Hand-over note after the visit, solar cleaning.

The customer is a specialist maker of cleaning equipment, selling through dealers to contractors who wash solar farms and barn roofs. They want a radio-controlled, tracked solar panel cleaning robot with two roller brushes and a boom for the water hose, 300 a year.

**Work**
- Clean at least 1.25 m in one pass at 35 m/min, in either direction, and leave the glass wiped.
- Wet panels sloping up to 20 degrees, with steps of 10 mm between neighbours.
- 48 V, 500 W class, two hours on a charge, sealed to IP65.

**Water**
- Supply hose of 14 mm bore, up to 10 bar; no more than 5 L/min at 3 bar.
- Up to 5 kg of hose hangs from the boom and must never get under a brush. If it catches on a panel clamp, the robot may start to tip, but the boom must not break.

**Safety**
- Anchor points for a rope that stops a 0.3 m fall, with a pull of 3.7 kN along or across the robot.
- It must stop by itself at the edge of the array. An emergency stop must hold it on the slope.

**Transport and service**
- Ready for work, boom included, it must stand on a trailer bed of 2.3 x 1.75 m.
- Mass 73 kg with battery. Two people load it, without tools.
- Dealers have ordinary hand tools and no special training. They must be able to change brushes, track belts and battery.

**Money and making**
- Build cost up to 4,500 euros, for a dealer price near 9,000.
- The maker is a small sheet-metal and machine shop. All tooling together may cost 8,000 euros, and two fitters do the assembly.

The designer's answer:

**What the slope, the hose and the rope ask for**

I start with a working mass of 83 kg, from adding up the pieces, and 5 kg of hose. On 20 degrees the pull is 88 x 9.81 x sin 20 = 295 N, or 148 N per track. Grip needs a friction of tan 20 = 0.36 on wet glass.

The rope gives 3.7 kN at one anchor. The snagged hose is limited by tipping: with the boom across the robot, 500 N pulling 23 degrees downward at the tail is about where one track lifts. That load sizes everything from tail to lid.

**Tracks that climb on wet glass**

Each belt is 85 mm wide on axles 760 mm apart, with a soft ribbed back. Four road rollers a side spread the load. The contact pressure is about 83 x 9.81 / (2 x 760 x 85) = 0.006 MPa.

The drive pulley has 40 teeth of 10 mm pitch, so one turn moves the robot 400 mm. A 200 W, 3,000 rpm motor with a 30:1 gearbox gives 100 rpm, hence 40 m/min. The climb needs 148 N x 0.0637 m = 9.4 N m at each pulley; the drive is rated at 16 N m, with 32 N m peak. The rest covers belt and roller drag.

The pulley's outer end runs on a sealed 6004 bearing on a stub axle, so the gearbox does not carry the belt's pull as a cantilever. The idler slides in slots and is set by two eye bolts. There is no spring, so the dealer must check tension.

**A frame made of flat plates and bars**

A welded frame would need a large fixture and straightening. Instead, two 6 mm 6061 side frames are laser-cut and screwed to two cross beams. Posts and tie rods hold a folded 3 mm outer plate 115 mm outside each frame. The right track is the left one turned half a turn, which halves the number of different parts.

The cross beams are solid 20 x 50 mm bars, because they hold the rope eyes; a tube's wall would give an M10 thread too little depth. An eye sits 130 mm from one frame and 386 mm from the other, so the moment is 3,700 x 130 x 386 / 516 = 360 N m. Across the M10 hole the section modulus is 40 x 20² / 6 = 2,667 mm³, giving 135 MPa. 6061-T6 carries that, as it yields at about 240.

**Brush heads that step over panel edges**

A 1,400 mm roller, 180 mm across, turns at each end of the robot. They turn against each other, so their drag cancels.

A head fixed to the frame would hit a 10 mm step: at its deepest setting its lowest hard part is 6 mm above the glass. So each head hangs on two 12 mm pins in acetal bushes and can tip up 10 degrees, which lifts the roller 26 mm. An acetal skid under the drive end has 30 degree ramps that reach 12 mm above the glass at that setting. Slots in the mount set brush depth. One M8 screw pushes the yoke down inboard of the pivot and parks the brush off the glass.

A motor in line with the roller, outside its bearing, would end at least 737 + 150 = 887 mm from the middle. With one head turned, the robot would be 1,774 mm wide and miss the trailer. To fit, the brush would have to be shorter or off centre, and the extra width cleans nothing. So a 100 W gearmotor lies inside the hood, beside the roller, with a short chain. At 10:1 and 12 to 15 teeth the roller turns at 240 rpm. Its rated 3.3 N m overcomes 3.3 / 0.074 = 45 N of bristle drag.

The hoods are 1.5 mm 5052, laser-cut and folded. A mould for a 1.4 m hood would use the tooling budget many times over. The same sum rules out a moulded body for the electrics, so that is folded sheet as well.

**Keeping the hose outside the corners**

The farthest corner of a head lies √(817² + 776²) = 1,127 mm from the robot's centre. A 1 m boom would drop the hose on the hoods in a turn. The tail therefore reaches 1,240 mm, and the boom swivels endlessly on a hollow spindle with a rotary union on top.

The snag load is 460 N outward and 195 N down. At the spindle's foot, 95 mm below the tail, that is 195 x 1.24 + 460 x 0.095 = 286 N m. At the hub the 40 x 40 x 2 mm 6061 tube has a section modulus of about 3,540 mm³ and sees about 68 MPa; welded 6061 yields at about 115. Under the lid, a 6 mm channel, two cross ribs and a 10 mm seat spread the moment to the lid's skirts, which is why the lid is 3 mm sheet and the box only 2 mm.

An index plunger locks the boom lengthwise for the trailer and for opening the lid. With the supply hose off, lid and boom load the two hinges with an estimated 15 N m; these hold 20 N m, so no stay is needed.

Lengthwise the boom lies over the front handle, and that person would have to stand to one side. So for carrying, a second hole in the spindle locks it across the robot, on the hinge side, where its tail meets the ground before the lid opens far. On the latch side its 1.3 kg, centred 0.67 m out, would add 9 N m to the lid's 15, and the hinges hold only 20.

**Water only where the robot is heading**

Eight nozzles of 0.5 L/min per head use 4 L/min at 3 bar. Both heads together would use 8. A solenoid valve in each head lets only the leading one spray. An EPDM squeegee on the front head wipes, on slotted tabs so that it is set apart from the brush.

**Power, stop and leads**

A 48 V, 25 Ah pack holds 1,200 Wh, or 2.4 hours at 500 W. It sits in the middle of the box with the four drivers on the floor, which cools them. The stop button's contact feeds both the main contactor and the track brakes. Each 1 N m brake holds 30 N m at its pulley through the gearbox, against 9.4 needed.

An ultrasonic sensor looks down ahead of each track end. One 7 mm cable and one 8 mm hose go to each head, held off the brushes by clips.

**Bought parts, assembly and service**

Gearmotors, belts, brush rollers, chains, bearings, hinges and connectors are bought in, so they need no tooling here. The two fitters build the frame, then drives, idlers and belts, then drop in the box and wire it. Lid, boom and heads are built on the bench and added last.

For loading, each head comes off with two clipped pins, a hand-tightened plug and a push-in hose. That leaves about 54 kg, or 27 kg for each person, which is heavy. So the battery comes out by hand too, leaving (54 - 8) / 2 = 23 kg each. With cap and chain off, four screws release a roller, which drops out downward with its bearings. A belt comes off sideways once the idler is slack and the outer plate is off. The battery lifts out once the two hand screws of its strap are undone and its leads are unplugged.

**Check against the brief**

- Cleaning width: met, 1,400 mm.
- Speed: met, 40 m/min at rated motor speed.
- Slope: met on torque; grip on wet glass to be tested.
- 10 mm steps: met at every brush depth from a level approach, with 12 mm of ramp. Tipping off a step down, the nose can dip about 6 mm; if the next step up then catches the cap at the deepest setting, the skid needs a taller ramp. Test that on panels 1 m wide.
- Wiped glass: missed. In either direction one brush follows the squeegee over glass already wiped, and when the front head leads, so do the tracks. Each head needs a squeegee outboard of its brush, lifted while that head leads; the lift has to be worked out.
- 500 W: to be tested. The motors add up to 600 W, and the steepest climb should draw about 500.
- Two hours: 2.4 by calculation at 500 W. The pack allows a mean of 600, so this hangs on the same power test; above that the pack must grow.
- IP65: to be tested on the gasketed box.
- Water: met, 4 L/min at 3 bar; the 14 mm tail fits the hose. The 10 bar is to be tested.
- Hose clear of brushes: missed. The tail stays about 110 mm beyond the farthest corner, but slack hose on the glass can still be driven over. A self-winding reel must take in slack at 40 m/min, and its pull be added to the climb and to every downhill stop.
- Hose snag: to be tested. The weld's corners may yield locally, and the lid's sheet at the rib ends sees an estimated 100 MPa, where welded 5052 yields at about 80 and breaks at about 170. If the lid stays bent, it needs thicker sheet, as the ribs already reach almost to the box's rim.
- Rope: met for the beam and for the eye, which is rated at 400 kg or 3.9 kN; the screws at the beam's ends are to be tested. The rope bears on a hood or track, so a chafe sleeve 0.8 m long must come with each robot; a fall can still dent the hood.
- Edge stop: missed. The sensors look 119 mm ahead of the belt's contact; stopping in that distance downhill needs a friction of at least 0.57. They must move to the hoods' outer edges, 817 - 380 = 437 mm ahead, where it takes at least 0.42, plus 50 / (88 x 9.81 x cos 20) = 0.06 for each 50 N of reel pull; their brackets and leads, and head plugs with more poles, have to be worked out. There the sensors sit beside the nozzles, so test them with the water on: spray must not pass for glass.
- Emergency stop: met on brake torque; grip as above.
- Trailer: met, 2,057 x 1,558 mm with the boom parked lengthwise.
- Mass: missed, about 83 kg against 73. The solid beams and the boom's mount cost weight. Both beams weigh under 3 kg, so trimming them won't save 10: will the customer take 83 kg and a second squeegee?
- Loading without tools: to be tested. Heads and battery come out by hand, and the boom parked across the robot leaves both handles free, but 23 kg each is still a real lift.
- Dealer service: met for access, with hand tools. A simple measure of belt tension, such as sag under a known weight, has to be worked out.
- Build cost and tooling: not costed. Folded sheet, sawn bar, turned-round tracks and heads, and bought drives serve both. Whether two fitters can assemble 300 a year isn't shown; time the first build.

The model that follows doesn't have the second squeegee, the lift, the reel, the chafe sleeve or the moved sensors yet. Next:

1. Design and test sensors, squeegees and reel. Release waits for all three and for every other test named above.
2. Get the customer's answer on mass.
3. Price parts, work and tooling against 4,500 and 8,000 euros.

design.py (build123d, millimetres) builds the pieces and their assembly, and ends with product, the parts list, where each made piece names the folder of its shop programs. Its other words: bodies: what moves as one, the first standing still; joins: how the copies of a body hold; joints: a tree, each at 0 in the pose drawn; stops: copies that meet at the end of a range; couples: gears, screws, belts and cables; rolls: how it runs on the floor; cables: drawn only; order: each copy with the way it comes from, and how far; show: about six seconds of the product at work; along: threaded on before the wire is fixed; yearly: how many are made in a year; spec: the ratings, loads, sizes and flows of such a product; drives: what moves each axis. Part 1 of 5:

FILE: design.py
"""Tracked solar panel cleaning robot with two roller brushes and a hose boom.

x runs along the travel (the front is -x), y along the rollers, z up from the glass.
The right track is the left one, and the front head the rear one, turned half a turn about z.
Screws in tapped holes and set screws go in with medium threadlocker, all but the battery's hand screws; water threads with thread sealant.
"""

import math
from contextlib import contextmanager

from build123d import *


# Threads and holes
G14, G14_DRILL = 13.157, 11.8  # ISO 228 G1/4
G38, G38_DRILL = 16.662, 15.25  # ISO 228 G3/8
PITCH = {3: 0.5, 4: 0.7, 5: 0.8, 6: 1.0, 8: 1.25, 10: 1.5, 12: 1.5, G14: 1.337, 14: 1.0, 16: 1.5, G38: 1.337, 18: 1.0, 20: 1.5, 22: 1.5}
FINE = 1.0  # pitch of the leads' plugs
CLEAR = {4: 4.5, 5: 5.5, 6: 6.6, 8: 9.0}
TAP_DRILL = {4: 3.3, 5: 4.2, 6: 5.0, 8: 6.8, 10: 8.5}
CLINCH = {4: (5.4, 7.9), 5: (6.4, 8.7)}  # hole and body of a self-clinching nut
PANEL_PLAY = 0.3  # round a threaded barrel in its panel hole
SEAL_T = 1  # bonded seal under each screw that passes the box's wall
LEAD_IN = 0.5
SEAM = 0.3  # left open at a folded corner, for the weld

# Bearings, all stainless with two lip seals, and with C3 play for their tight seats: bore, outside, width, inner ring's outside
B6004, B6001 = (20, 42, 12, 27), (12, 28, 8, 17.1)
TIGHT_IN_WHEEL, TIGHT_IN_ROLLER = 0.028, 0.02  # a bearing's seat, under its outside (N7); all still grip at 70 C
TIGHT_ON_AXLE, EASY_ON_STUB = 0.01, 0.015  # k5 and g6
SLEEVE_PLAY = 0.2  # of the sleeves that keep each wheel's bearings against their shoulders

# Slotted extrusion 20 x 60, slot 6
BEAM_W, BEAM_H, BEAM_ROWS = 20, 60, (-20, 0, 20)
SLOT_OPEN, SLOT_LIP, SLOT_WIDE, SLOT_DEEP = 6.2, 1.8, 11, 6.1
BEAM_THREAD = 16

# Track belt, T10
AXLE_X, AXLE_Z = 380, 74
TRACK_Y, BELT_W = 321.5, 85
BELT_PITCH, PULLEY_TEETH, BELT_TEETH = 10, 40, 192
PITCH_R = PULLEY_TEETH * BELT_PITCH / (2 * math.pi)
LAND_R, TOOTH_R = PITCH_R - 1, PITCH_R - 3.5
TREAD_PITCH, TREAD_GAP, TREAD_DEEP = 20, 4, 3
SPLICE_AT, SPLICE_GAP = 360, 8  # the tread's seam, along the belt from the top of the drive pulley
RIDGE_W, RIDGE_R = 10, 57  # guide ridge inside the belt
GROOVE_W, GROOVE_DEEP = 11.5, 3.6  # for the ridge, below the belt's tooth tips

# Chassis; sizes across the robot count outward from its middle
FRAME_IN, FRAME_T = 258, 6
FRAME_OUT = FRAME_IN + FRAME_T
FRAME_TOP, FRAME_LOW, FRAME_KEEL = 130, 60, 40
PLATE_IN, PLATE_T, PLATE_BEND = 379, 3, 4
PLATE_OUT = PLATE_IN + PLATE_T
SPAN = PLATE_IN - FRAME_OUT
PLATE_END_R, PLATE_LOW, PLATE_WAIST, PLATE_LIP = 56, 63, 295, 15
CROSS_X, CROSS_Z, CROSS_W, CROSS_H = 309, 103, 20, 50  # solid bar, since it anchors the safety rope
CROSS_ROWS, CROSS_THREAD = (-17, 0, 17), 16
POST_X, POST_Z, POST_D, POST_THREAD = 282, 105, 20, 20
POST_SPIGOT, POST_SPIGOT_PLAY = 12, 0.05  # locates the outer plate on the side frame
COLLAR_D, COLLAR_H = 25, 10
ROD_XS, ROD_Z, ROD_D, ROD_THREAD = (-253, 0, 253), 91, 12, 15
EYE_Y, EYE_Z, EYE_D, EYE_WIRE, EYE_RISE = 128, 98, 46, 10, 24  # rope eye; it swivels into the line of the pull
EYE_THREAD, EYE_COLLAR, EYE_NECK, EYE_HEAD = 20, (25, 8), 13, (16, 5)  # its M10 screw, two diameters deep in the beam
ROPE_RISE = {"hood": 20, "track": 18}  # degrees at which the rope leaves the eye to pass over each

# Track drive
GEARBOX_D, GEARBOX_L, TRACK_MOTOR_W, TRACK_MOTOR_L, BRAKE_L = 56, 46, 60, 76, 22
GEARBOX_PILOT, GEARBOX_PCD = 32, 47
OUTPUT_D, OUTPUT_L = 14, 48
WHEEL_W = 89  # pulley and idler
WHEEL_IN = TRACK_Y - WHEEL_W / 2
WINDOW_D, WINDOW_PCD, WINDOWS = 25, 81, 8  # lighten both
PULLEY_R = 62.6
PULLEY_GAP = ((3.2, 0), (2.0, 2.7))  # half a tooth gap: across, and below the tips
PULLEY_SEAT, WHEEL_BORE = 30, 36
TRACK_KEY = (5, 25)
TRACK_KEY_AT = 33.5
HUB_KEYWAY = {5: 2.3, 6: 2.8}  # DIN 6885
SHAFT_KEYWAY = {3: 1.8, 5: 3.0, 6: 3.5}
STUB_SHOULDER, STUB_FLANGE_D, STUB_FLANGE_T = 26, 58, 8
STUB_AT = WHEEL_IN + WHEEL_W - B6004[2]
STUB_FLOAT = 1  # between the bearing and the stub's shoulder, so that nothing pushes along the gearbox's shaft
STUB_BOSS_D, STUB_BOSS_H, STUB_PCD, STUB_BORE = 24, 9, 46, 8
COVER_W, COVER_TOP, COVER_LOW, COVER_L, COVER_T, COVER_BEND = 74, 32, -29, 151, 1.5, 2
COVER_SCREW_X, COVER_TAB = 47, 18
MOTOR_PLUG_AT, MOTOR_PLUG_DROP = 78, 14

# Idler and tensioner
IDLER_R = 60.1
SPIGOT_D, SPIGOT_OUT, TENSION_TRAVEL, IDLER_THREAD = 12, 7.5, 16, 15
EYE_BOLT_L, EYE_BOLT_W, EYE_BOLT_OD = 80, 7, 14
BLOCK_REACH, BLOCK_W, BLOCK_H, BLOCK_T, BLOCK_SCREWS = 60, 12, 40, 20, 28
BLOCK_ROD = SPIGOT_OUT + EYE_BOLT_W / 2  # leaves room for a spanner between nuts and plate

# Road rollers
HANGER_XS = (-210, -70, 70, 210)
HANGER_W, HANGER_TOP, HANGER_KNEE, HANGER_END_R, HANGER_T, HANGER_BEND = 64, 126.5, 80, 14, 3, 4
HANGER_SCREW_DX, HANGER_SCREW_Z = 10, 96
ROLLER_R, ROLLER_BORE, ROLLER_SHOULDER, ROLLER_THREAD = 25, 24, 15, 16
ROLLER_Z = round(AXLE_Z - TOOTH_R + ROLLER_R + 0.03, 2)
ROLLER_PLAY = 0.2  # of the axle at each cheek, which its screws draw in
ROLLER_AXLE_L = SPAN - 2 * (HANGER_T + ROLLER_PLAY)

# Edge sensors
ARM_X, ARM_Z, ARM_W, ARM_L, ARM_LIP, ARM_T, ARM_BEND = 499, 152, 40, 118, 13, 2, 2.5
ANGLE_LEG, ANGLE_T, ANGLE_W = 60, 6, ARM_W  # the bracket under each arm
LEAD_HOLE, LEAD_SLOT = 8, 5  # the finished 4.5 mm lead is laid in from the side, and a slit grommet keeps it there
ARM_SCREW_DX, ARM_SCREW_Z, ARM_TOP_SCREWS = 8, 122, (16, 48)
SENSOR_AT, SENSOR_D, SENSOR_L, SENSOR_SCREWS, SENSOR_LEAD_Z = 94, 26, 50, 34, 138
SENSOR_PLUG_L, MOTOR_PLUG_L, PLUG_THREAD = 32, 38, 8  # M8 and M12 plugs of IEC 61076

# Box and lid
BOX_L, BOX_W, BOX_LOW, BOX_TOP, BOX_RIM, BOX_T, BOX_BEND = 594, 424, 55, 192.8, 15, 2, 2.5
FLOOR = BOX_LOW + BOX_T
LID_L, LID_W, LID_TOP, LID_H = 602, 432, 200, 28
LID_T, LID_BEND = 3, 4  # the sheet leads the boom's moment from the ends of ribs and stiffener to the skirts
LID_UNDER = LID_TOP - LID_T
GASKET_W, GASKET_T = 8, 6  # soft closed-cell EPDM (ASTM D1056 2A0, under 14 kPa), which the latched lid squeezes to 4.2
GASKET_SIZE, GASKET_R = (BOX_L - 2 * (BOX_T + BOX_BEND), BOX_W - 2 * (BOX_T + BOX_BEND)), 10
STIFFENER_L, STIFFENER_W, STIFFENER_H, STIFFENER_T, STIFFENER_BEND = 540, 100, 30, 6, 9
RIB_X, RIB_L, RIB_H, RIB_T, RIB_FULL, RIB_TIP = 45, 390, 40, 6, 200, 3  # carry the boom when it stands across the robot
SEAT_L, SEAT_W, SEAT_T = 2 * RIB_X - RIB_T, STIFFENER_W - 2 * (STIFFENER_T + STIFFENER_BEND), 10  # leads the spindle's moment to ribs and flanges
VENT_Z = 125
EAR_Y, EAR_W, EAR_LEG, EAR_T, EAR_HOLE, EAR_THREAD = 194, 24, 20, 3, 7, 12  # the box hangs on the cross beams by four ears
SOCKET_Y, SOCKET_Z, SOCKET_FLANGE, SOCKET_DEEP, PLUG_REACH = 121, 150, 32, 15, 48
SWITCH_Y, SWITCH_Z, SWITCH_DEEP, BARREL_DEEP = 168, 145, 26, 10
HANDLE_SPAN, HANDLE_D, HANDLE_REACH, HANDLE_Z = 100, 12, 40, 153
HANDLE_PLATE, HANDLE_PLATE_T = (140, 44), 3  # welded tight all round behind the handle
SENSOR_GLAND_X, MOTOR_GLAND_X, MOTOR_GLAND_Z, GLAND_H = 250, 225, 72, 20
HOSE_CLIP_X, HOSE_CLIP_Z, HOSE_CLIP_H = 120, 110, 12
HINGE_X, HINGE_Z, HINGE_OUT, HINGE_L, HINGE_LEAF, HINGE_STUDS, HINGE_ROW, LID_OPEN = 177, 170, 14, 60, 24, 30, 15, 100
HINGE_BARREL, HINGE_PIN, HINGE_SEAT = 18, 10, 2  # the barrel holds the friction cartridge; the nuts sit just behind its axis
LATCH_Z, LATCH_REACH, LATCH_STUDS, LATCH_OPEN, LATCH_DRAW, LATCH_TAIL = 152, 32, 32, 60, 3.5, 55
STOP_AT, STOP_D, STOP_H, STOP_TRAVEL = (157, -90), 72, 45, 4
AERIAL_AT, AERIAL_D, AERIAL_H = (162, 86), 50, 15
LAMPS_AT = ((-28, -187), (28, -187))

# Electrics on the box's floor: middle, and distance between the two studs
BATTERY, POLE_Y, CHARGE_Y, POLE_DROP = (190, 330, 93), 55, -100, 13
TRAY_L, TRAY_H, STRAP_W, STRAP_T, BATTERY_STUD_Y, PILLAR_L = 370, 25, 30, 5, 172, 100
PAD_Y, PAD_L, PAD_T = 130, 50, 10  # foam under the strap, squeezed to 7
DRIVER_X, DRIVER_Y, DRIVER_STUDS, DRIVER_H = 195, 121, 108, 36
UNITS = {
    "Fuse holder": ((165, -POLE_Y), 76),
    "Contactor": ((240, 0), 58),
    "Bus terminal": ((165, POLE_Y), 96),
    "Brake chopper": ((250, POLE_Y), 48),
    "Converter": ((-240, 48), 64),
    "Receiver": ((-150, 48), 60),
}
FUSE, FUSE_BLADE, FUSE_BLADE_PITCH, FUSE_ROW, BUS_H = (3.8, 10.9, 8.8), (0.8, 2.8, 7.5), 8.1, -13, 18  # mini blade fuses, ISO 8820-3 type F
CONTACT_GRIP = 0.05
BUS_POSTS = range(-30, 31, 12)
BRANCH_FUSES = {"Fuse 15 A": (BUS_POSTS[1], BUS_POSTS[4]), "Fuse 7.5 A": (BUS_POSTS[2], BUS_POSTS[3], BUS_POSTS[5])}  # track drivers; brush drivers and chopper
BOARD_AT, BOARD_L, BOARD_W, BOARD_T, BOARD_INSET, STANDOFF_L = (-195, -38), 160, 84, 1.6, 5, 10
STANDOFF_D, STANDOFF_THREAD = 4.2, 4  # the board's standoffs are blind, so the floor stays tight
BOARD_HOLES = [(i * (BOARD_L / 2 - BOARD_INSET), j * (BOARD_W / 2 - BOARD_INSET)) for i in (-1, 1) for j in (-1, 1)]
BOARD_PLUGS = {
    "supply": (-45, 33), "front bus": (-27, 33), "rear bus": (-9, 33), "receiver": (9, 33), "coil": (27, 33), "stop": (44, 33),
    "sensor 1": (-45, -33), "sensor 2": (-27, -33), "sensor 3": (-9, -33), "sensor 4": (9, -33), "lamp 1": (27, -33), "lamp 2": (44, -33),
    "front valve": (-63, 33), "rear valve": (-63, -33), "right brake": (63, 33), "left brake": (63, -33),
}

# Boom; heights on the spindle count from the lid's underside
# It is sized for a hose that catches 0.7 m from the tail and pulls with 500 N, at which the robot starts to tip: 290 N m at the spindle's foot.
SNAG, SNAG_DIP = 500, 23
SPINDLE_D, SPINDLE_FOOT, SPINDLE_L, PORT_Z, HUB_TOP = 48, 30, 130, 20, 123
SPINDLE_PCD, SPINDLE_BORE, SPINDLE_THREAD, PORT_THREAD = 32, 10, 17, 10  # four M8 screws hold its foot
O_RING, O_RING_GAP = (43, 2), 1.6  # on the spindle's pilot, between its foot and the lid
JOURNAL_D, HUB_BORE, BOOM_BUSH_L, BOOM_BUSH_FLANGE = 35, 39, 26, (47, 2)  # two flanged plain bushes, ISO 3547, which take 4.5 of their 50 kN
JOURNAL_EASY, BOOM_BUSH_PLAY, HUB_LIFT = 0.06, 0.06, 0.3  # the journal before it is hard anodised; the bush as pressed in; end play under the circlip
HUB_AT = SPINDLE_FOOT + BOOM_BUSH_FLANGE[1]
HUB_L = HUB_TOP - HUB_AT
# An index plunger in the hub locks the boom along the hinges, or across the robot for carrying. 100 N across the tail (124 N m) shears its pin with 80 MPa and presses the hole with 110
PARK_Z, PARK_ANGLE, PARK_PIN, PARK_PLAY, PARK_TRAVEL = 68, 45, 12, 0.1, 10
PARK_D, PARK_THREAD, PARK_HEX, PARK_KNOB, PARK_BOSS_W, PARK_BOSS_ROOT = 20, 33, (22, 10), (33, 32), 32, 18.5
PARK_SEAT = JOURNAL_D / 2 + 0.5 + PARK_THREAD
CIRCLIP_GROOVE, CIRCLIP_T = 33, 1.5  # DIN 471
BOOM_W, BOOM_WALL, BOOM_R, BOOM_L, BOOM_Z, BOOM_ROOT = 40, 2, 3, 1100, 298, 14
PLUG_AT, PLUG_T, PLUG_W, PLUG_SCREW_Y, PLUG_SCREWS_AT = 1095, 40, 35, 12.5, (6, 34)  # takes the hose's pull and the tail's moment
INLET_D, INLET_TIP, INLET_DROP, INLET_BORE, BEAD_D, BEAD_L = 14, 1240, 6, 8, 16, 10  # tail for the supply hose and its clamp
INLET_END = 387.5  # of the tube inside the boom
RISER_X, RISER_D, RISER_H, RISER_BORE, RISER_BARB = 373, 14, 46, 5, 8
NIPPLE_ENDS = {G14: (17, 11.2), G38: (19, 14.5)}  # hexagon and thread relief of the riser, and of the tail, whose relief is no weaker than its stem
PIPE_THREAD, PIPE_RELIEF, NIPPLE_HEX_H = 12, 3, 5
COLLET_GRIP = 0.08
UNION_H, UNION_PORT, TAIL_L = 48, 45, 12
JUMPER_D, JUMPER_BEND, CLAMP_BITE = 11, 34, 0.2  # hose from the riser to the union
FEED_D, FEED_WALL, FEED_FROM, FEED_TO, TEE_X, TEE_ARM = 12, 1.5, 32, 140, 152, 26
TEE_LUG, TEE_LUG_T, TEE_POST_D = (-14, 16), 4, 7.1  # the tee is screwed to a post on the lid

# Head mount
PIVOT_X, PIVOT_Z, PIVOT_D, PITCH_UP = 556, 112, 12, 10
PIN_L, PIN_HOLE_AT = 28, 22.5
BUSH_D, BUSH_FLANGE_D, BUSH_FLANGE_T = 16, 24, 6.4
LUG_IN, LUG_T, LUG_BEND, LUG_FLANGE, LUG_LOW, LUG_TOP = 246, 5, 7, 50, 56, 136
LUG_SCREW_Y, DEPTH_DOWN, DEPTH_UP = 280, 4, 8  # 8 to 20 mm of bristle engagement
YOKE_X, YOKE_Z, YOKE_D, YOKE_WALL, YOKE_END_R = 505, 75, 25, 2, 19
LIFT_W, LIFT_T, LIFT_L, LIFT_THREAD = 35, 15, 38, 15  # block of the screw that bears on the yoke to set or park the head
LIFT_X, LIFT_IN, LIFT_SCREW_L, LIFT_GAP = 508.5, 29, 60, 1

# Brush head; its sizes count from the roller's axis: outward, up, and along toward the cap
BRUSH_X, BRUSH_D, BRUSH_L, BRUSH_CORE, RING_PITCH, RING_W, RING_ROOT = 704, 180, 1400, 76, 17.5, 12, 130
WALL, WALL_LOW, SHOULDER, CROWN = -114, -4, 107, 125
CROWN_IN, CROWN_OUT, SHOULDER_OUT, SKIRT_OUT, SKIRT_LOW = -76, 60, 91, 113, -6
HOOD_T, HOOD_BEND, CROWN_BEND, HOOD_RETURN = 1.5, 4, 8.5, 21
HOOD_FROM, HOOD_TO, CAP_TO, CAP_FACE_T = -698, 709, 776, 2
HOOD_LINE = [(WALL, SHOULDER), (CROWN_IN, SHOULDER), (CROWN_IN, CROWN), (CROWN_OUT, CROWN), (CROWN_OUT, SHOULDER), (SHOULDER_OUT, SHOULDER), (SKIRT_OUT, SKIRT_LOW)]
SKID_LOW, SKID_T, SKID_W, SKID_RAMP, SKID_SCREWS, SKID_SUNK = -64, 6, 60, 30, (-35, 35), 1.5  # plastic sole of the cap
PAN_LOW = SKID_LOW + SKID_T
PAN_LINE = [(66, SKIRT_LOW), (57, PAN_LOW), (-60, PAN_LOW), (-69, SKIRT_LOW)]
LOBE_R, LOBE_FOOT = 45, 56  # of the idle plate, round the bearing
HAND_SLOT, HAND_SLOT_X, HAND_SLOT_PITCH = (226, 50), -8, 400
HOOD_HANDLE_Z = 36
HOOD_GLAND_AT, HOOD_GLAND_Z, HOOD_GLAND_H, HOSE_AT, HOSE_Z = 215, 79, 22, 130, 86
HEAD_LEAD, MOTOR_LEAD, VALVE_LEAD = 7, 6, 3  # one cable from the plug to the hood, and its two branches inside
SPLITTER_AT, SPLITTER_D, SPLITTER_L, SPLITTER_UP = 270, 16, 36, 2.5  # moulded on the cable; it passes the gland's hole and nut
VALVE_W, VALVE_DEEP, VALVE_OUTLET, VALVE_COIL, VALVE_REACH, PUSH_IN = 22, 32, 40, 28, 43, 14
LEAD_CLIP_H, MOTOR_CLIP, VALVE_CLIP = 26.5, (HOOD_GLAND_Z, 410), (HOSE_Z, 90)
END_T, IDLE_END, DRIVE_END = 8, -696, 706
HEAD_L, HEAD_MID = DRIVE_END - IDLE_END, (DRIVE_END + IDLE_END) / 2
HEAD_BEAM = (WALL + HOOD_T + BEAM_W / 2, WALL_LOW + BEAM_H / 2)
LUG_FACE = BRUSH_X + WALL - LUG_T
BAR_W, BAR_H, BAR_BORE_Z, BAR_SCREW_Z, BAR_THREAD, BAR_PLUG_L = 12, 25, 16.5, 7.5, 14, 8  # spray bar
HOOD_SCREWS, HOOD_THREAD = (-660, -220, 220, 660), 8  # hold the hood's outer edge to the bar
BAR_AT = (SKIRT_OUT - HOOD_RETURN + BAR_W / 2, SKIRT_LOW + HOOD_T + BAR_BORE_Z)
NOZZLE_COUNT, NOZZLE_THREAD, FERRULE_TOP = 8, 9.5, 14  # each fan is about 210 wide on the glass
NOZZLES = [BRUSH_L * ((k + 0.5) / NOZZLE_COUNT - 0.5) for k in range(NOZZLE_COUNT)]
BULB_AT, BULB_D, BULB_PLAY, BLADE_T = (-111.5, -38), 6, 0.4, 3
BLADE_PRESS = 2  # at work the free blade reaches so far past the glass, which lays it over: it wipes with 14 to 20 N
BLADE_REST = 0.4
BLADE_SET = BLADE_PRESS - BLADE_REST
HOLDER_WEB, HOLDER_TOP, BLADE_STOP = 5, -10, 5
TABS, TAB_W, TAB_T, TAB_SCREW_Z, TAB_SCREW_DX = (-640, -420, 420, 640), 30, 3, -18, 8  # set the blade apart from the brush

# Brush drive
SHAFT_D, SHAFT_SEAT, DRIVE_SHAFT_L, IDLE_SHAFT_L, SHAFT_HOLE = 20, 55, 117, 88, 24
ROLLER_KEY, ROLLER_KEY_AT, SPROCKET_KEY, SPROCKET_KEY_AT = (6, 32), 25, (6, 20), 104
UNIT_BOLTS, UNIT_T, UNIT_H = 71, 10, 23  # flange unit KFL004
CHAIN_PITCH, CHAIN_LINKS, CHAIN_ROLLER, CHAIN_PLATE, CHAIN_AT = 9.525, 38, 6.35, 8.26, 744  # ISO 606 06B-1
ROLLER_TEETH, MOTOR_TEETH, CHAIN_CENTRES, CHAIN_ANGLE = 15, 12, 116.6, 137.5
MOTOR_AT = (CHAIN_CENTRES * math.cos(math.radians(CHAIN_ANGLE)), CHAIN_CENTRES * math.sin(math.radians(CHAIN_ANGLE)))
BRUSH_MOTOR_D, BRUSH_GEAR_L, BRUSH_MOTOR_L, BRUSH_PILOT, BRUSH_PCD, BRUSH_OUTPUT = 42, 40, 100, 25, 35, 10
CHAIN_PIN = (3.28, 13.5)
SPACERS_AT, SPACER_L, MOTOR_PLATE_T, CHAIN_SLACK, CHAIN_TAKE_UP = ((-81, 30), (-42, 96)), 15, 3, 1, 4
MOTOR_FACE = DRIVE_END + END_T + SPACER_L
SET_SCREW_AT = 11
STANDOFFS_AT = ((71, 56), (-56, -20))
CAP_STANDOFF_L = CAP_TO - CAP_FACE_T - DRIVE_END - END_T


# ---------------------------------------------------------------- sketches and features that pieces share

def ring_of(pcd, count=4, start=45):
    return [(pcd / 2 * math.cos(a), pcd / 2 * math.sin(a)) for a in (math.radians(start + 360 * k / count) for k in range(count))]


def inset(points, by):
    """A line of corners, moved to its right."""
    corners = [Vector(*p) for p in points]
    rights = [Vector((b - a).Y, -(b - a).X).normalized() for a, b in zip(corners, corners[1:])]
    pairs = zip([rights[0], *rights], [*rights, rights[-1]])
    return [tuple(p + (m + n) * (by / (1 + m.dot(n))))[:2] for p, (m, n) in zip(corners, pairs)]


def each_corner(points, r):
    return r if isinstance(r, list) else [r] * len(points)


def folded(points, t, radii):
    """The section of a folded sheet. One face runs through points, and the metal lies on its right; one inside radius, or one for each point."""
    back = inset(points, t)
    with BuildSketch() as section:
        with BuildLine():
            Polyline(*points, *back[::-1], close=True)
        make_face()
        for a, b, c, behind, r in zip(points, points[1:], points[2:], back[1:], each_corner(points, radii)[1:]):
            turns_right = (b[0] - a[0]) * (c[1] - b[1]) < (b[1] - a[1]) * (c[0] - b[0])
            inner, outer = (behind, b) if turns_right else (b, behind)
            fillet(section.vertices().sort_by_distance((*inner, 0))[0], r)
            fillet(section.vertices().sort_by_distance((*outer, 0))[0], r + t)
    return section.sketch


def outline(points, radii=0):
    """A face inside corners, all rounded by one radius, or each by its own."""
    with BuildSketch() as face:
        with BuildLine():
            Polyline(*points, close=True)
        make_face()
        for corner, r in zip(points, each_corner(points, radii)):
            if r:
                fillet(face.vertices().sort_by_distance((*corner, 0))[0], r)
    return face.sketch


def half_section(points):
    """Half the section of a round piece, from (diameter, z) corners."""
    return Plane.XZ * outline([(d / 2, z) for d, z in points])


def tangent_to(point, centre, r, side):
    """Where a line from point touches a circle; side 1 is anticlockwise round it."""
    dx, dy = point[0] - centre[0], point[1] - centre[1]
    a = math.atan2(dy, dx) + side * math.acos(r / math.hypot(dx, dy))
    return centre[0] + r * math.cos(a), centre[1] + r * math.sin(a)


def make_ring(bore, outside, height):
    with BuildPart() as ring:
        with BuildSketch():
            Circle(outside / 2)
            Circle(bore / 2, mode=Mode.SUBTRACT)
        extrude(amount=height)
    return ring.part


def drilled_hole(d, depth, thread=0, thread_depth=0):
    """A blind hole down from z = 0 that ends in the drill's point, with the thread at its major diameter."""
    mouth = [(thread, 0), (thread, -thread_depth), (d, -thread_depth)] if thread else [(d, 0)]
    with BuildPart() as hole:
        revolve(half_section([(0, 0), *mouth, (d, -depth), (0, -depth - 0.3 * d)]), Axis.Z)
    return hole.part


def drill_depth(d, thread_depth):
    return thread_depth + math.ceil(2 * PITCH[d])


def tapped_hole(d, depth):
    return drilled_hole(TAP_DRILL[d], drill_depth(d, depth), d, depth)


def angle_section(leg, t):
    """The legs point to +x and -y from the heel."""
    return [(0, 0), (0, -leg), (t, -leg), (t, -t), (leg, -t), (leg, 0)]


def both_ends(length, *points):
    """Places on the two end faces of a bar along z, looking out of them."""
    points = points or [(0, 0)]
    return [Location((x, y, length)) for x, y in points] + [Location((x, y, 0), (180, 0, 0)) for x, y in points]


def stepped(*steps, c=LEAD_IN):
    """The outside of a shaft from its steps (diameter, length), with both ends chamfered."""
    points, z = [], 0
    for d, length in steps:
        points += [(d, z), (d, z + length)]
        z += length
    first, last = steps[0][0], steps[-1][0]
    return [(first - 2 * c, 0), (first, c), *points[1:-1], (last, z - c), (last - 2 * c, z)]


def seated_bore(length, seat, depths, through):
    """The bore of a wheel or hub with a bearing seat at each end, from z = length down to 0."""
    mouth = seat + 2 * LEAD_IN
    return [(mouth, length), (seat, length - LEAD_IN), (seat, length - depths[1]), (through, length - depths[1]),
            (through, depths[0]), (seat, depths[0]), (seat, LEAD_IN), (mouth, 0)]


def grooved_rim(r, width):
    """The outside of a wheel with the groove for the belt's ridge."""
    a, b, floor = (width - GROOVE_W) / 2, (width + GROOVE_W) / 2, 2 * (r - GROOVE_DEEP)
    rim = stepped((2 * r, width), c=1)
    return [*rim[:2], (2 * r, a), (floor, a), (floor, b), (2 * r, b), *rim[2:]]


def keyway(d, key, at):
    """A closed keyway on the +x side of a shaft along z."""
    with BuildPart() as slot:
        with BuildSketch(Plane((d / 2 - SHAFT_KEYWAY[key[0]], 0, at), x_dir=(0, 0, 1), z_dir=(1, 0, 0))):
            SlotOverall(key[1], key[0])
        extrude(amount=key[0])
    return slot.part


def polygon_round(d, centre=(0, 0), sides=24):
    """A port in an extrusion die."""
    return [(round(centre[0] + x, 3), round(centre[1] + y, 3)) for x, y in ring_of(d, sides, 0)]


def beam_section():
    """Outline and voids of the slotted extrusion."""
    half = [(SLOT_OPEN / 2, 0), (SLOT_OPEN / 2, SLOT_LIP), (SLOT_WIDE / 2, SLOT_LIP), (SLOT_WIDE / 2, 3.4), (2.8, SLOT_DEEP)]
    slot = [(-a, deep) for a, deep in half] + half[::-1]
    w, h = BEAM_W / 2, BEAM_H / 2
    side = [(w - 1, -h), (w, 1 - h), *[(w - deep, row + a) for row in BEAM_ROWS for a, deep in slot], (w, h - 1), (w - 1, h), *[(-a, h - deep) for a, deep in slot]]
    void = [(2.6, -6), (6, -2.9), (8.2, -2.9), (8.2, 2.9), (6, 2.9), (2.6, 6)]
    voids = [[(x, y + mid) for x, y in void + [(-x, -y) for x, y in void]] for mid in (-10, 10)]
    return side + [(-x, -y) for x, y in side], voids


# ---------------------------------------------------------------- chassis and tracks

POSTS = [(s * POST_X, POST_Z) for s in (-1, 1)]


def side_frame_holes():
    """Holes in the side frame: cut, drilled, and tapped by thread."""
    cut = {
        GEARBOX_PILOT + 0.2: [(-AXLE_X, AXLE_Z)],
        CLEAR[6]: [(x, ROD_Z) for x in ROD_XS] + [(s * CROSS_X, CROSS_Z + row) for s in (-1, 1) for row in CROSS_ROWS],
        CLEAR[5]: [(x - AXLE_X, y + AXLE_Z) for x, y in ring_of(GEARBOX_PCD)] + [(x + s * HANGER_SCREW_DX, HANGER_SCREW_Z) for x in HANGER_XS for s in (-1, 1)],
    }
    drilled = {CLEAR[5]: [(s * ARM_SCREW_DX - ARM_X, ARM_SCREW_Z) for s in (-1, 1)]}
    tapped = {
        5: [(s * ARM_SCREW_DX + ARM_X, ARM_SCREW_Z) for s in (-1, 1)],
        4: [(AXLE_X + BLOCK_REACH, AXLE_Z + s * BLOCK_SCREWS / 2) for s in (-1, 1)] + [(s * COVER_SCREW_X - AXLE_X, AXLE_Z) for s in (-1, 1)],
    }
    return cut, drilled, tapped


FRAME_REAMED = {BUSH_D: [(s * PIVOT_X, PIVOT_Z) for s in (-1, 1)], POST_SPIGOT: POSTS}


def make_side_frame():
    lift = math.radians(PITCH_UP)
    nose = lambda z: (PIVOT_X + (LUG_FACE - PIVOT_X - (z - PIVOT_Z) * math.sin(lift)) / math.cos(lift), z)  # stops the lifted head
    heel = [(LUG_FACE, FRAME_LOW), (LUG_FACE, FRAME_LOW + 16), (LUG_FACE - 4, FRAME_LOW + 20), (LUG_FACE - 4, PIVOT_Z + 6)]  # carries the head at rest
    end = [(POST_X, FRAME_LOW), (AXLE_X - 60, FRAME_KEEL), (AXLE_X + 70, FRAME_KEEL), (AXLE_X + 100, FRAME_LOW), *heel, nose(PIVOT_Z + 10), nose(FRAME_TOP)]
    with BuildPart() as frame:
        with BuildSketch():
            add(outline(end + [(-x, z) for x, z in end[::-1]]))
            for d, places in (item for holes in (*side_frame_holes(), FRAME_REAMED) for item in holes.items()):
                with Locations(*places):
                    Circle(d / 2, mode=Mode.SUBTRACT)
            with Locations((AXLE_X - TENSION_TRAVEL / 4, AXLE_Z)):
                SlotCenterToCenter(TENSION_TRAVEL, SPIGOT_D + 0.3, mode=Mode.SUBTRACT)
        extrude(amount=FRAME_T)
    return frame.part


CROSS_L = 2 * FRAME_IN
CROSS_EYE_AT = (CROSS_W / 2, EYE_Z - CROSS_Z, FRAME_IN + EYE_Y)
CROSS_EARS_AT = [(0, CROSS_H / 2, FRAME_IN + s * EAR_Y) for s in (-1, 1)]


def make_cross_beam():
    """Along z, with x outward and y up."""
    with BuildPart() as beam:
        with BuildSketch():
            Rectangle(CROSS_W, CROSS_H)
        extrude(amount=CROSS_L)
        with Locations(*both_ends(CROSS_L, *[(0, row) for row in CROSS_ROWS])):
            add(tapped_hole(6, CROSS_THREAD), mode=Mode.SUBTRACT)
        with Locations(*[Location(at, (-90, 0, 0)) for at in CROSS_EARS_AT]):
            add(tapped_hole(5, EAR_THREAD), mode=Mode.SUBTRACT)
        with Locations(Location(CROSS_EYE_AT, (0, 90, 0))):
            Hole(5, CROSS_W)  # M10 for the rope eye
    return beam.part


def make_outer_plate():
    top, zone = AXLE_Z + PLATE_END_R, PLATE_T + PLATE_BEND
    foot = tangent_to((PLATE_WAIST, PLATE_LOW), (AXLE_X, AXLE_Z), PLATE_END_R, 1)
    holes = {
        STUB_BOSS_D + 0.6: [(-AXLE_X, AXLE_Z)],  # the stub axle finds the gearbox's axis before it is screwed tight
        CLEAR[4]: [(x - AXLE_X, y + AXLE_Z) for x, y in ring_of(STUB_PCD, start=0)],
        POST_SPIGOT: POSTS,
        CLEAR[6]: [(x, ROD_Z) for x in ROD_XS],
        CLEAR[5]: [(x + s * HANGER_SCREW_DX, HANGER_SCREW_Z) for x in HANGER_XS for s in (-1, 1)],
        CLINCH[4][0]: [(AXLE_X - BLOCK_REACH, AXLE_Z + s * BLOCK_SCREWS / 2) for s in (-1, 1)],
    }
    with BuildPart() as plate:
        with BuildSketch():
            half = [(PLATE_WAIST, PLATE_LOW), foot, (AXLE_X, AXLE_Z), (AXLE_X, top - zone - 2)]
            add(outline(half + [(-x, z) for x, z in half[::-1]]))
            with Locations((-AXLE_X, AXLE_Z), (AXLE_X, AXLE_Z)):
                Circle(PLATE_END_R)
            with Locations((0, top - zone - 2)):  # room for the lip and its reliefs
                Rectangle(2 * AXLE_X, 2 * zone, align=(Align.CENTER, Align.MIN), mode=Mode.SUBTRACT)
            for d, places in holes.items():
                with Locations(*places):
                    Circle(d / 2, mode=Mode.SUBTRACT)
            with Locations((AXLE_X - TENSION_TRAVEL / 4, AXLE_Z)):
                SlotCenterToCenter(TENSION_TRAVEL, SPIGOT_D + 0.3, mode=Mode.SUBTRACT)
        extrude(amount=PLATE_T)
        lip = folded([(top - zone - 4, PLATE_T), (top, PLATE_T), (top, PLATE_T - PLATE_LIP)], PLATE_T, PLATE_BEND)
        extrude(Plane.YZ * lip, AXLE_X - PLATE_T, both=True)
    return plate.part


def make_spacer_bar(profile, thread, depth):
    """A turned bar that is tapped at both ends."""
    length = profile[-1][1]
    with BuildPart() as bar:
        revolve(half_section([(0, 0), *profile, (0, length)]), Axis.Z)
        with Locations(*both_ends(length)):
            add(tapped_hole(thread, depth), mode=Mode.SUBTRACT)
    return bar.part


POST_PROFILE = stepped((POST_SPIGOT - POST_SPIGOT_PLAY, FRAME_T - 1), (POST_D, SPAN), (POST_SPIGOT - POST_SPIGOT_PLAY, PLATE_T - 0.5))
ROD_PROFILE = stepped((ROD_D, SPAN))
JOURNAL = (ROLLER_AXLE_L - BELT_W) / 2 + B6001[2]
SMALL_SEAT, LARGE_SEAT = B6001[0] + TIGHT_ON_AXLE, B6004[0] + TIGHT_ON_AXLE
ROLLER_AXLE_PROFILE = stepped((SMALL_SEAT, JOURNAL), (ROLLER_SHOULDER, ROLLER_AXLE_L - 2 * JOURNAL), (SMALL_SEAT, JOURNAL))
IDLER_JOURNAL = (SPAN - WHEEL_W) / 2 + B6004[2]
IDLER_AXLE_PROFILE = stepped((SPIGOT_D, FRAME_T + SPIGOT_OUT), (LARGE_SEAT, IDLER_JOURNAL), (STUB_SHOULDER, SPAN - 2 * IDLER_JOURNAL), (LARGE_SEAT, IDLER_JOURNAL), (SPIGOT_D, PLATE_T + SPIGOT_OUT))


def make_post():
    return make_spacer_bar(POST_PROFILE, 8, POST_THREAD)


def make_tie_rod():
    return make_spacer_bar(ROD_PROFILE, 6, ROD_THREAD)


def make_roller_axle():
    return make_spacer_bar(ROLLER_AXLE_PROFILE, 6, ROLLER_THREAD)


def make_idler_axle():
    return make_spacer_bar(IDLER_AXLE_PROFILE, 6, IDLER_THREAD)


COLLAR = (CLEAR[8], stepped((COLLAR_D, COLLAR_H), c=1))
ROLLER_SLEEVE = (B6001[0] + 0.2, stepped((16, JOURNAL - B6001[2] - SLEEVE_PLAY)))
IDLER_SLEEVE = (B6004[0] + 1, stepped((STUB_SHOULDER, IDLER_JOURNAL - B6004[2] - SLEEVE_PLAY)))


def make_sleeve(bore, profile):
    with BuildPart() as sleeve:
        revolve(half_section([(bore, 0), *profile, (bore, profile[-1][1])]), Axis.Z)
    return sleeve.part


def make_post_collar():
    return make_sleeve(*COLLAR)


def make_roller_sleeve():
    return make_sleeve(*ROLLER_SLEEVE)


def make_idler_sleeve():
    return make_sleeve(*IDLER_SLEEVE)


def pulley_teeth():
    """Outline of the toothed bar, T10 with 40 teeth, as it is sold."""
    spin = lambda x, y, a: (round(x * math.cos(a) - y * math.sin(a), 3), round(x * math.sin(a) + y * math.cos(a), 3))
    flank = [(math.sqrt(PULLEY_R ** 2 - PULLEY_GAP[0][0] ** 2), PULLEY_GAP[0][0]), (PULLEY_R - PULLEY_GAP[1][1], PULLEY_GAP[1][0])]
    gap = [(r, -across) for r, across in flank] + flank[::-1]
    return [spin(x, y, (k + 0.5) * 2 * math.pi / PULLEY_TEETH) for k in range(PULLEY_TEETH) for x, y in gap]


WINDOWS_AT = ring_of(WINDOW_PCD, WINDOWS, 0)
PULLEY_BORE = [*seated_bore(WHEEL_W, B6004[1] - TIGHT_IN_WHEEL, (0, B6004[2]), WHEEL_BORE)[:4],
               (WHEEL_BORE, PULLEY_SEAT), (OUTPUT_D, PULLEY_SEAT), (OUTPUT_D, LEAD_IN), (OUTPUT_D + 2 * LEAD_IN, 0)]
PULLEY_GROOVE_D = 2 * (IDLER_R - GROOVE_DEEP)


def make_drive_pulley():
    with BuildPart() as pulley:
        with BuildSketch():
            add(outline(pulley_teeth()))
            with Locations(*WINDOWS_AT):
                Circle(WINDOW_D / 2, mode=Mode.SUBTRACT)
        extrude(amount=WHEEL_W)
        revolve(half_section([(0, WHEEL_W), *PULLEY_BORE, (0, 0)]), Axis.Z, mode=Mode.SUBTRACT)
        with BuildSketch(Plane.XY.offset((WHEEL_W - GROOVE_W) / 2)):
            Circle(PULLEY_R + 1)
            Circle(PULLEY_GROOVE_D / 2, mode=Mode.SUBTRACT)
        extrude(amount=GROOVE_W, mode=Mode.SUBTRACT)
        Box(OUTPUT_D / 2 + HUB_KEYWAY[TRACK_KEY[0]], TRACK_KEY[0], PULLEY_SEAT, align=(Align.MIN, Align.CENTER, Align.MIN), mode=Mode.SUBTRACT)
    return pulley.part


STUB_FACE = PLATE_IN - STUB_AT
STUB_JOURNAL = B6004[2] + STUB_FLOAT
STUB_PROFILE = stepped((B6004[0] - EASY_ON_STUB, STUB_JOURNAL), (STUB_SHOULDER, STUB_FACE - STUB_FLANGE_T - STUB_JOURNAL), (STUB_FLANGE_D, STUB_FLANGE_T), (STUB_BOSS_D, STUB_BOSS_H))


def make_stub_axle():
    with BuildPart() as stub:
        revolve(half_section([(STUB_BORE, 0), *STUB_PROFILE, (STUB_BORE, STUB_FACE + STUB_BOSS_H)]), Axis.Z)
        with Locations(*[(x, y, STUB_FACE) for x, y in ring_of(STUB_PCD, start=0)]):
            Hole(2, STUB_FLANGE_T)
    return stub.part


IDLER_RIM, ROAD_ROLLER_RIM = grooved_rim(IDLER_R, WHEEL_W), grooved_rim(ROLLER_R, BELT_W)
IDLER_SEATS = seated_bore(WHEEL_W, B6004[1] - TIGHT_IN_WHEEL, (B6004[2], B6004[2]), WHEEL_BORE)
ROAD_ROLLER_SEATS = seated_bore(BELT_W, B6001[1] - TIGHT_IN_ROLLER, (B6001[2], B6001[2]), ROLLER_BORE)


def make_idler():
    with BuildPart() as idler:
        revolve(half_section(IDLER_RIM + IDLER_SEATS), Axis.Z)
        with Locations(*WINDOWS_AT):
            Hole(WINDOW_D / 2)
    return idler.part


def make_road_roller():
    with BuildPart() as roller:
        revolve(half_section(ROAD_ROLLER_RIM + ROAD_ROLLER_SEATS), Axis.Z)
    return roller.part


def make_tension_block():
    with BuildPart() as block:
        Box(BLOCK_W, BLOCK_H, BLOCK_T, align=(Align.CENTER, Align.CENTER, Align.MIN))
        with Locations(*[(0, s * BLOCK_SCREWS / 2, BLOCK_T) for s in (-1, 1)]):
            Hole(CLEAR[4] / 2)
        with Locations(Location((0, 0, BLOCK_ROD), (0, 90, 0))):
            Hole(CLEAR[6] / 2)
    return block.part


def make_hanger():
    low = ROLLER_Z - HANGER_END_R
    foot = tangent_to((HANGER_W / 2, HANGER_KNEE), (0, ROLLER_Z), HANGER_END_R, -1)
    with BuildPart() as hanger:
        section = folded([(-SPAN / 2, low - 1), (-SPAN / 2, HANGER_TOP), (SPAN / 2, HANGER_TOP), (SPAN / 2, low - 1)], HANGER_T, HANGER_BEND)
        extrude(Plane.YZ * section, HANGER_W / 2, both=True)
        with BuildSketch(Plane.XZ):
            half = [foot, (HANGER_W / 2, HANGER_KNEE), (HANGER_W / 2, HANGER_TOP + 1)]
            add(outline(half + [(-x, z) for x, z in half[::-1]]))
            with Locations((0, ROLLER_Z)):
                Circle(HANGER_END_R)
            with Locations((0, low)):  # the roller's screws slide up these slots to their seat
                SlotCenterToCenter(2 * HANGER_END_R, CLEAR[6], rotation=90, mode=Mode.SUBTRACT)
            with Locations(*[(s * HANGER_SCREW_DX, HANGER_SCREW_Z) for s in (-1, 1)]):
                Circle(CLINCH[5][0] / 2, mode=Mode.SUBTRACT)
        extrude(amount=SPAN, both=True, mode=Mode.INTERSECT)
    return hanger.part


def make_motor_cover():
    w, zone = COVER_W / 2, COVER_T + COVER_BEND
    with BuildPart() as cover:
        section = folded([(-w, COVER_LOW), (-w, COVER_TOP), (w, COVER_TOP), (w, COVER_LOW)], COVER_T, COVER_BEND)
        extrude(Plane.XZ.offset(-zone) * section, COVER_L - 2 * zone, dir=(0, 1, 0))
        end = folded([(COVER_L - 2 * zone, COVER_TOP), (COVER_L, COVER_TOP), (COVER_L, COVER_LOW)], COVER_T, COVER_BEND)
        extrude(Plane.YZ * end, w - zone, both=True)
        tab = folded([(w + COVER_TAB, 0), (w - COVER_T, 0), (w - COVER_T, 2 * zone)], COVER_T, COVER_BEND)
        for side in (tab, mirror(tab, Plane.YZ, mode=Mode.PRIVATE)):
            extrude(side, COVER_TAB, dir=(0, 0, 1), both=True)
        with Locations(*[Location((s * COVER_SCREW_X, 0, 0), (90, 0, 0)) for s in (-1, 1)]):
            Hole(CLEAR[4] / 2, zone)
        with BuildSketch(Plane.YZ):  # notch for the motor's plug
            with Locations((MOTOR_PLUG_AT, COVER_LOW)):
                SlotCenterToCenter(2 * (-COVER_LOW - MOTOR_PLUG_DROP), 16, rotation=90)
        extrude(amount=w, mode=Mode.SUBTRACT)
    return cover.part


def make_sensor_arm():
    """A channel with its lips up; z = 0 is its floor."""
    w, top = ARM_W / 2, ARM_LIP - ARM_T
    with BuildPart() as arm:
        section = folded([(w, top), (w, -ARM_T), (-w, -ARM_T), (-w, top)], ARM_T, ARM_BEND)
        extrude(Plane.XZ * section, ARM_L, dir=(0, -1, 0))
        with Locations(*[(0, s * SENSOR_SCREWS / 2 - SENSOR_AT, 0) for s in (-1, 1)]):
            Hole(CLEAR[4] / 2, ARM_T)
        with Locations(*[(0, -out, 0) for out in ARM_TOP_SCREWS]):
            Hole(CLEAR[5] / 2, ARM_T)
    return arm.part


ANGLE_TOP = ARM_Z - ARM_T
ANGLE_SECTION = angle_section(ANGLE_LEG, ANGLE_T)
LEAD_UP = SENSOR_LEAD_Z - ANGLE_TOP
ANGLE_HOLES = [(LEAD_HOLE, LEAD_UP, 0), *[(CLEAR[5], ARM_SCREW_Z - ANGLE_TOP, s * ARM_SCREW_DX) for s in (-1, 1)]]


def make_arm_bracket():
    """A slice of angle; x points outward and y up from its heel."""
    with BuildPart() as bracket:
        extrude(outline(ANGLE_SECTION), ANGLE_W / 2, both=True)
        for d, up, along in ANGLE_HOLES:
            with Locations(Location((0, up, along), (0, -90, 0))):
                Hole(d / 2, ANGLE_T)
        with Locations((0, LEAD_UP, 0)):  # opens the lead's hole to the edge
            Box(ANGLE_T, LEAD_SLOT, ANGLE_W, align=(Align.MIN, Align.CENTER, Align.MIN), mode=Mode.SUBTRACT)
        with Locations(*[Location((out, 0, 0), (-90, 0, 0)) for out in ARM_TOP_SCREWS]):
            Hole(2.5, ANGLE_T)
    return bracket.part


LIFT_AT = (ARM_X - LIFT_X, -LIFT_T / 2, LIFT_IN)


def make_lift_block():
    """Stands on the side frame with z inward and y down."""
    with BuildPart() as block:
        Box(LIFT_W, LIFT_T, LIFT_L, align=(Align.CENTER, Align.CENTER, Align.MIN))
        with Locations(*[Location((s * ARM_SCREW_DX, 0, 0), (180, 0, 0)) for s in (-1, 1)]):
            add(tapped_hole(5, LIFT_THREAD), mode=Mode.SUBTRACT)
        with Locations(Location(LIFT_AT, (90, 0, 0))):
            Hole(4, LIFT_T)  # M8
    return block.part


BUSH_BORE = PIVOT_D + 0.2
BUSH_PROFILE = stepped((BUSH_FLANGE_D, BUSH_FLANGE_T), (BUSH_D + 0.1, FRAME_T))


def make_pivot_bush():
    with BuildPart() as bush:
        revolve(half_section([(BUSH_BORE, 0), *BUSH_PROFILE, (BUSH_BORE, BUSH_FLANGE_T + FRAME_T)]), Axis.Z)
    return bush.part


# ---------------------------------------------------------------- box and lid

UNIT_STUDS = [(x + s * pitch / 2, y) for (x, y), pitch in UNITS.values() for s in (-1, 1)]
UNIT_STUDS += [(i * DRIVER_X + s * DRIVER_STUDS / 2, j * DRIVER_Y) for i in (-1, 1) for j in (-1, 1) for s in (-1, 1)]
HINGE_STUD_XS = [i * HINGE_X + s * HINGE_STUDS / 2 for i in (-1, 1) for s in (-1, 1)]
LATCH_STUD_XS = [i * HINGE_X + s * LATCH_STUDS / 2 for i in (-1, 1) for s in (-1, 1)]

def make_box():
    """Floor and sides of the electrics box, between its end panels; z = 0 is the glass."""
    floor = {4: UNIT_STUDS, 6: [(0, s * BATTERY_STUD_Y) for s in (-1, 1)], STANDOFF_D: [(BOARD_AT[0] + x, BOARD_AT[1] + y) for x, y in BOARD_HOLES]}
    studs = {-1: [(x, HINGE_Z - HINGE_ROW) for x in HINGE_STUD_XS], 1: [(x, LATCH_Z) for x in LATCH_STUD_XS]}
    vents = {-1: [], 1: [(0, VENT_Z)]}
    wall = [(BOX_W / 2 - BOX_RIM, BOX_TOP), (BOX_W / 2, BOX_TOP), (BOX_W / 2, BOX_LOW)]
    with BuildPart() as box:
        extrude(Plane.YZ * folded(wall + [(-y, z) for y, z in wall[::-1]], BOX_T, BOX_BEND), BOX_L / 2 - BOX_T, both=True)
        for d, places in floor.items():
            with Locations(*[(x, y, FLOOR) for x, y in places]):
                Hole(d / 2, BOX_T)
        for side in (-1, 1):
            with BuildSketch(Plane.XZ.offset(-side * BOX_W / 2)):
                with Locations((side * MOTOR_GLAND_X, MOTOR_GLAND_Z), *[(s * SENSOR_GLAND_X, SENSOR_LEAD_Z) for s in (-1, 1)], *vents[side]):
                    Circle((12 + PANEL_PLAY) / 2)
                with Locations(*studs[side]):
                    Circle(2)
            extrude(amount=BOX_T, both=True, mode=Mode.SUBTRACT)
    return box.part


def make_end_panel(*more_holes):
    """The outer face lies on x = 0 and looks to +x; holes: (diameter, y, z)."""
    zone, rim = BOX_T + BOX_BEND, BOX_W / 2 - BOX_RIM - SEAM
    holes = [(20 + PANEL_PLAY, -SOCKET_Y, SOCKET_Z), *more_holes]
    holes += [(CLEAR[5], s * HANDLE_SPAN / 2, HANDLE_Z) for s in (-1, 1)]
    with BuildPart() as panel:
        with BuildSketch(Plane.YZ):
            with Locations((0, (BOX_LOW + BOX_TOP) / 2)):
                RectangleRounded(BOX_W, BOX_TOP - BOX_LOW, zone)
            with Locations((0, BOX_TOP)):  # room for the rim and its reliefs
                Rectangle(2 * rim + BOX_T, 2 * (zone + 1), mode=Mode.SUBTRACT)
            for d, y, z in holes:
                with Locations((y, z)):
                    Circle(d / 2, mode=Mode.SUBTRACT)
        extrude(amount=-BOX_T)
        extrude(Plane.XZ * folded([(-BOX_RIM, BOX_TOP), (0, BOX_TOP), (0, BOX_TOP - 2 * zone)], BOX_T, BOX_BEND), rim, both=True)
    return panel.part


def make_rear_panel():
    return make_end_panel()


def make_front_panel():
    return make_end_panel((20 + PANEL_PLAY, SOCKET_Y, SOCKET_Z), (16 + PANEL_PLAY, -SWITCH_Y, SWITCH_Z))


def make_handle_plate():
    with BuildPart() as plate:
        with BuildSketch():
            RectangleRounded(*HANDLE_PLATE, 6)
            with Locations(*[(s * HANDLE_SPAN / 2, 0) for s in (-1, 1)]):
                Circle(CLEAR[5] / 2, mode=Mode.SUBTRACT)
        extrude(amount=HANDLE_PLATE_T)
    return plate.part


EAR_SECTION = angle_section(EAR_LEG, EAR_T)
EAR_SCREW_AT = CROSS_X - BOX_L / 2


def make_box_ear():
    """A slice of angle; x points outward and y down from its heel."""
    with BuildPart() as ear:
        extrude(outline(EAR_SECTION), EAR_W / 2, both=True)
        with Locations(Location((EAR_SCREW_AT, 0, 0), (-90, 0, 0))):
            Hole(EAR_HOLE / 2, EAR_T)
    return ear.part


TEE_POST_AT = (TEE_X + TEE_LUG[0], TEE_LUG[1])


def make_lid():
    """z = 0 is the lid's top."""
    holes = {22 + PANEL_PLAY: [STOP_AT], 12 + PANEL_PLAY: [AERIAL_AT, *LAMPS_AT], O_RING[0] + 0.4: [(0, 0)], TEE_POST_D: [TEE_POST_AT]}
    zone = LID_T + LID_BEND
    with BuildPart() as lid:
        for plane, across, along in ((Plane.YZ, LID_W / 2, LID_L / 2), (Plane.XZ, LID_L / 2, LID_W / 2)):
            extrude(plane * folded([(-across, -LID_H), (-across, 0), (across, 0), (across, -LID_H)], LID_T, LID_BEND), along - zone, both=True)
            with BuildSketch(plane):  # the skirts run on to the corners, which are welded shut
                with Locations(*[(s * (across - LID_T / 2), -(LID_H + zone) / 2) for s in (-1, 1)]):
                    Rectangle(LID_T, LID_H - zone)
            extrude(amount=along - LID_T - SEAM, both=True)
        for d, places in holes.items():
            with Locations(*places):
                Hole(d / 2, LID_T)
        for e, xs, z in ((-1, HINGE_STUD_XS, HINGE_Z + HINGE_ROW), (1, LATCH_STUD_XS, LATCH_Z + LATCH_REACH)):
            with Locations(*[Location((x, e * LID_W / 2, z - LID_TOP), (90, 0, 0)) for x in xs]):
                Hole(2, LID_T)
    return lid.part


def make_lid_stiffener():
    w = STIFFENER_W / 2
    with BuildPart() as stiffener:
        section = folded([(-w, -STIFFENER_H), (-w, 0), (w, 0), (w, -STIFFENER_H)], STIFFENER_T, STIFFENER_BEND)
        extrude(Plane.YZ * section, STIFFENER_L / 2, both=True)
        with Locations(*ring_of(SPINDLE_PCD)):
            Hole(CLEAR[8] / 2)
    return stiffener.part


def make_spindle_seat():
    """Welded all round into the stiffener, between the ribs."""
    with BuildPart() as seat:
        with BuildSketch():
            RectangleRounded(SEAT_L, SEAT_W, 3)
            with Locations(*ring_of(SPINDLE_PCD)):
                Circle(CLEAR[8] / 2, mode=Mode.SUBTRACT)
        extrude(amount=SEAT_T)
    return seat.part


def make_lid_rib():
    """Slotted over the stiffener; y = 0 lies against the lid."""
    inner, outer, deep = STIFFENER_W / 2 - STIFFENER_T - SEAM, STIFFENER_W / 2 + SEAM, STIFFENER_H + SEAM
    slot = [(inner - STIFFENER_BEND, -STIFFENER_T), (inner, -STIFFENER_T - STIFFENER_BEND), (inner, -deep), (outer, -deep), (outer, 0)]
    half = [*slot, (RIB_L / 2, 0), (RIB_L / 2, -RIB_TIP), (RIB_FULL / 2, -RIB_H)]
    with BuildPart() as rib:
        extrude(outline(half + [(-x, y) for x, y in half[::-1]]), RIB_T, dir=(0, 0, 1))
    return rib.part


def make_lid_gasket():
    with BuildPart() as gasket:
        with BuildSketch():
            RectangleRounded(*GASKET_SIZE, GASKET_R)
            offset(amount=-GASKET_W, mode=Mode.SUBTRACT)
        extrude(amount=GASKET_T)
    return gasket.part


def make_battery_tray():
    w = BATTERY[0] / 2 + BOX_T + BOX_BEND
    with BuildPart() as tray:
        extrude(Plane.XZ * folded([(w, TRAY_H), (w, 0), (-w, 0), (-w, TRAY_H)], BOX_T, BOX_BEND), TRAY_L / 2, both=True)
        with Locations(*[(0, s * BATTERY_STUD_Y) for s in (-1, 1)]):
            Hole(CLEAR[6] / 2)
    return tray.part


def make_battery_strap():
    with BuildPart() as strap:
        with BuildSketch():
            RectangleRounded(STRAP_W, 2 * (BATTERY_STUD_Y + 10), 6)
            with Locations(*[(0, s * BATTERY_STUD_Y) for s in (-1, 1)]):
                Circle(CLEAR[6] / 2, mode=Mode.SUBTRACT)
        extrude(amount=STRAP_T)
    return strap.part


def make_controller_board():
    with BuildPart() as board:
        with BuildSketch():
            Rectangle(BOARD_L, BOARD_W)
            with Locations(*BOARD_HOLES):
                Circle(1.6, mode=Mode.SUBTRACT)
        extrude(amount=BOARD_T)
    return board.part


# ---------------------------------------------------------------- boom

PILOT_L = LID_T + O_RING_GAP
SPINDLE_PROFILE = stepped((O_RING[0], PILOT_L), (SPINDLE_D, SPINDLE_FOOT - PILOT_L), (JOURNAL_D - JOURNAL_EASY, SPINDLE_L - SPINDLE_FOOT))
PARK_WAY = Vector(1, 0, 0).rotate(Axis.Z, PARK_ANGLE)
PARK_HOLE_AT = PARK_WAY * (JOURNAL_D / 2) + Vector(0, 0, PARK_Z)
PARK_TURNS = (0, 90)  # boom along the robot, and across it on the side of the hinges
CIRCLIP_AT = HUB_TOP + BOOM_BUSH_FLANGE[1] + HUB_LIFT
SPINDLE_DRILL = SPINDLE_L - PORT_Z + 4


def make_spindle():
    """Its pilot passes through the lid and stands on the stiffener."""
    with BuildPart() as spindle:
        revolve(half_section([(0, 0), *SPINDLE_PROFILE, (0, SPINDLE_L)]), Axis.Z)
        groove = [(CIRCLIP_GROOVE, CIRCLIP_AT), (SPINDLE_D, CIRCLIP_AT), (SPINDLE_D, CIRCLIP_AT + CIRCLIP_T + 0.1), (CIRCLIP_GROOVE, CIRCLIP_AT + CIRCLIP_T + 0.1)]
        revolve(half_section(groove), Axis.Z, mode=Mode.SUBTRACT)
        with Locations((0, 0, SPINDLE_L)):  # water way, with G1/4 for the union
            add(drilled_hole(G14_DRILL, PIPE_THREAD + 3, G14, PIPE_THREAD), mode=Mode.SUBTRACT)
            add(drilled_hole(SPINDLE_BORE, SPINDLE_DRILL), mode=Mode.SUBTRACT)
        with Locations(Location((SPINDLE_D / 2, 0, PORT_Z), (0, 90, 0))):  # G1/4 outlet
            add(drilled_hole(G14_DRILL, SPINDLE_D / 2 - 2, G14, PORT_THREAD), mode=Mode.SUBTRACT)
        with Locations(*[Location((x, y, 0), (180, 0, 0)) for x, y in ring_of(SPINDLE_PCD)]):
            add(tapped_hole(8, SPINDLE_THREAD), mode=Mode.SUBTRACT)
        with Locations(*[Plane(PARK_HOLE_AT.rotate(Axis.Z, turn), z_dir=PARK_WAY.rotate(Axis.Z, turn)) for turn in PARK_TURNS]):  # for the park lock's pin; their flat floors stay clear of the water way
            Hole((PARK_PIN + PARK_PLAY) / 2, PARK_TRAVEL)
    return spindle.part


HUB_PROFILE = stepped((SPINDLE_D, HUB_L))
HUB_INSIDE = [(HUB_BORE + 2 * LEAD_IN, HUB_L), (HUB_BORE, HUB_L - LEAD_IN), (HUB_BORE, LEAD_IN), (HUB_BORE + 2 * LEAD_IN, 0)]
HUB_BOSS_AT, HUB_BOSS_DEEP = (SPINDLE_D / 2, 0, PARK_Z - HUB_AT), SPINDLE_D / 4
COPE_R = SPINDLE_D / 2 + 0.1
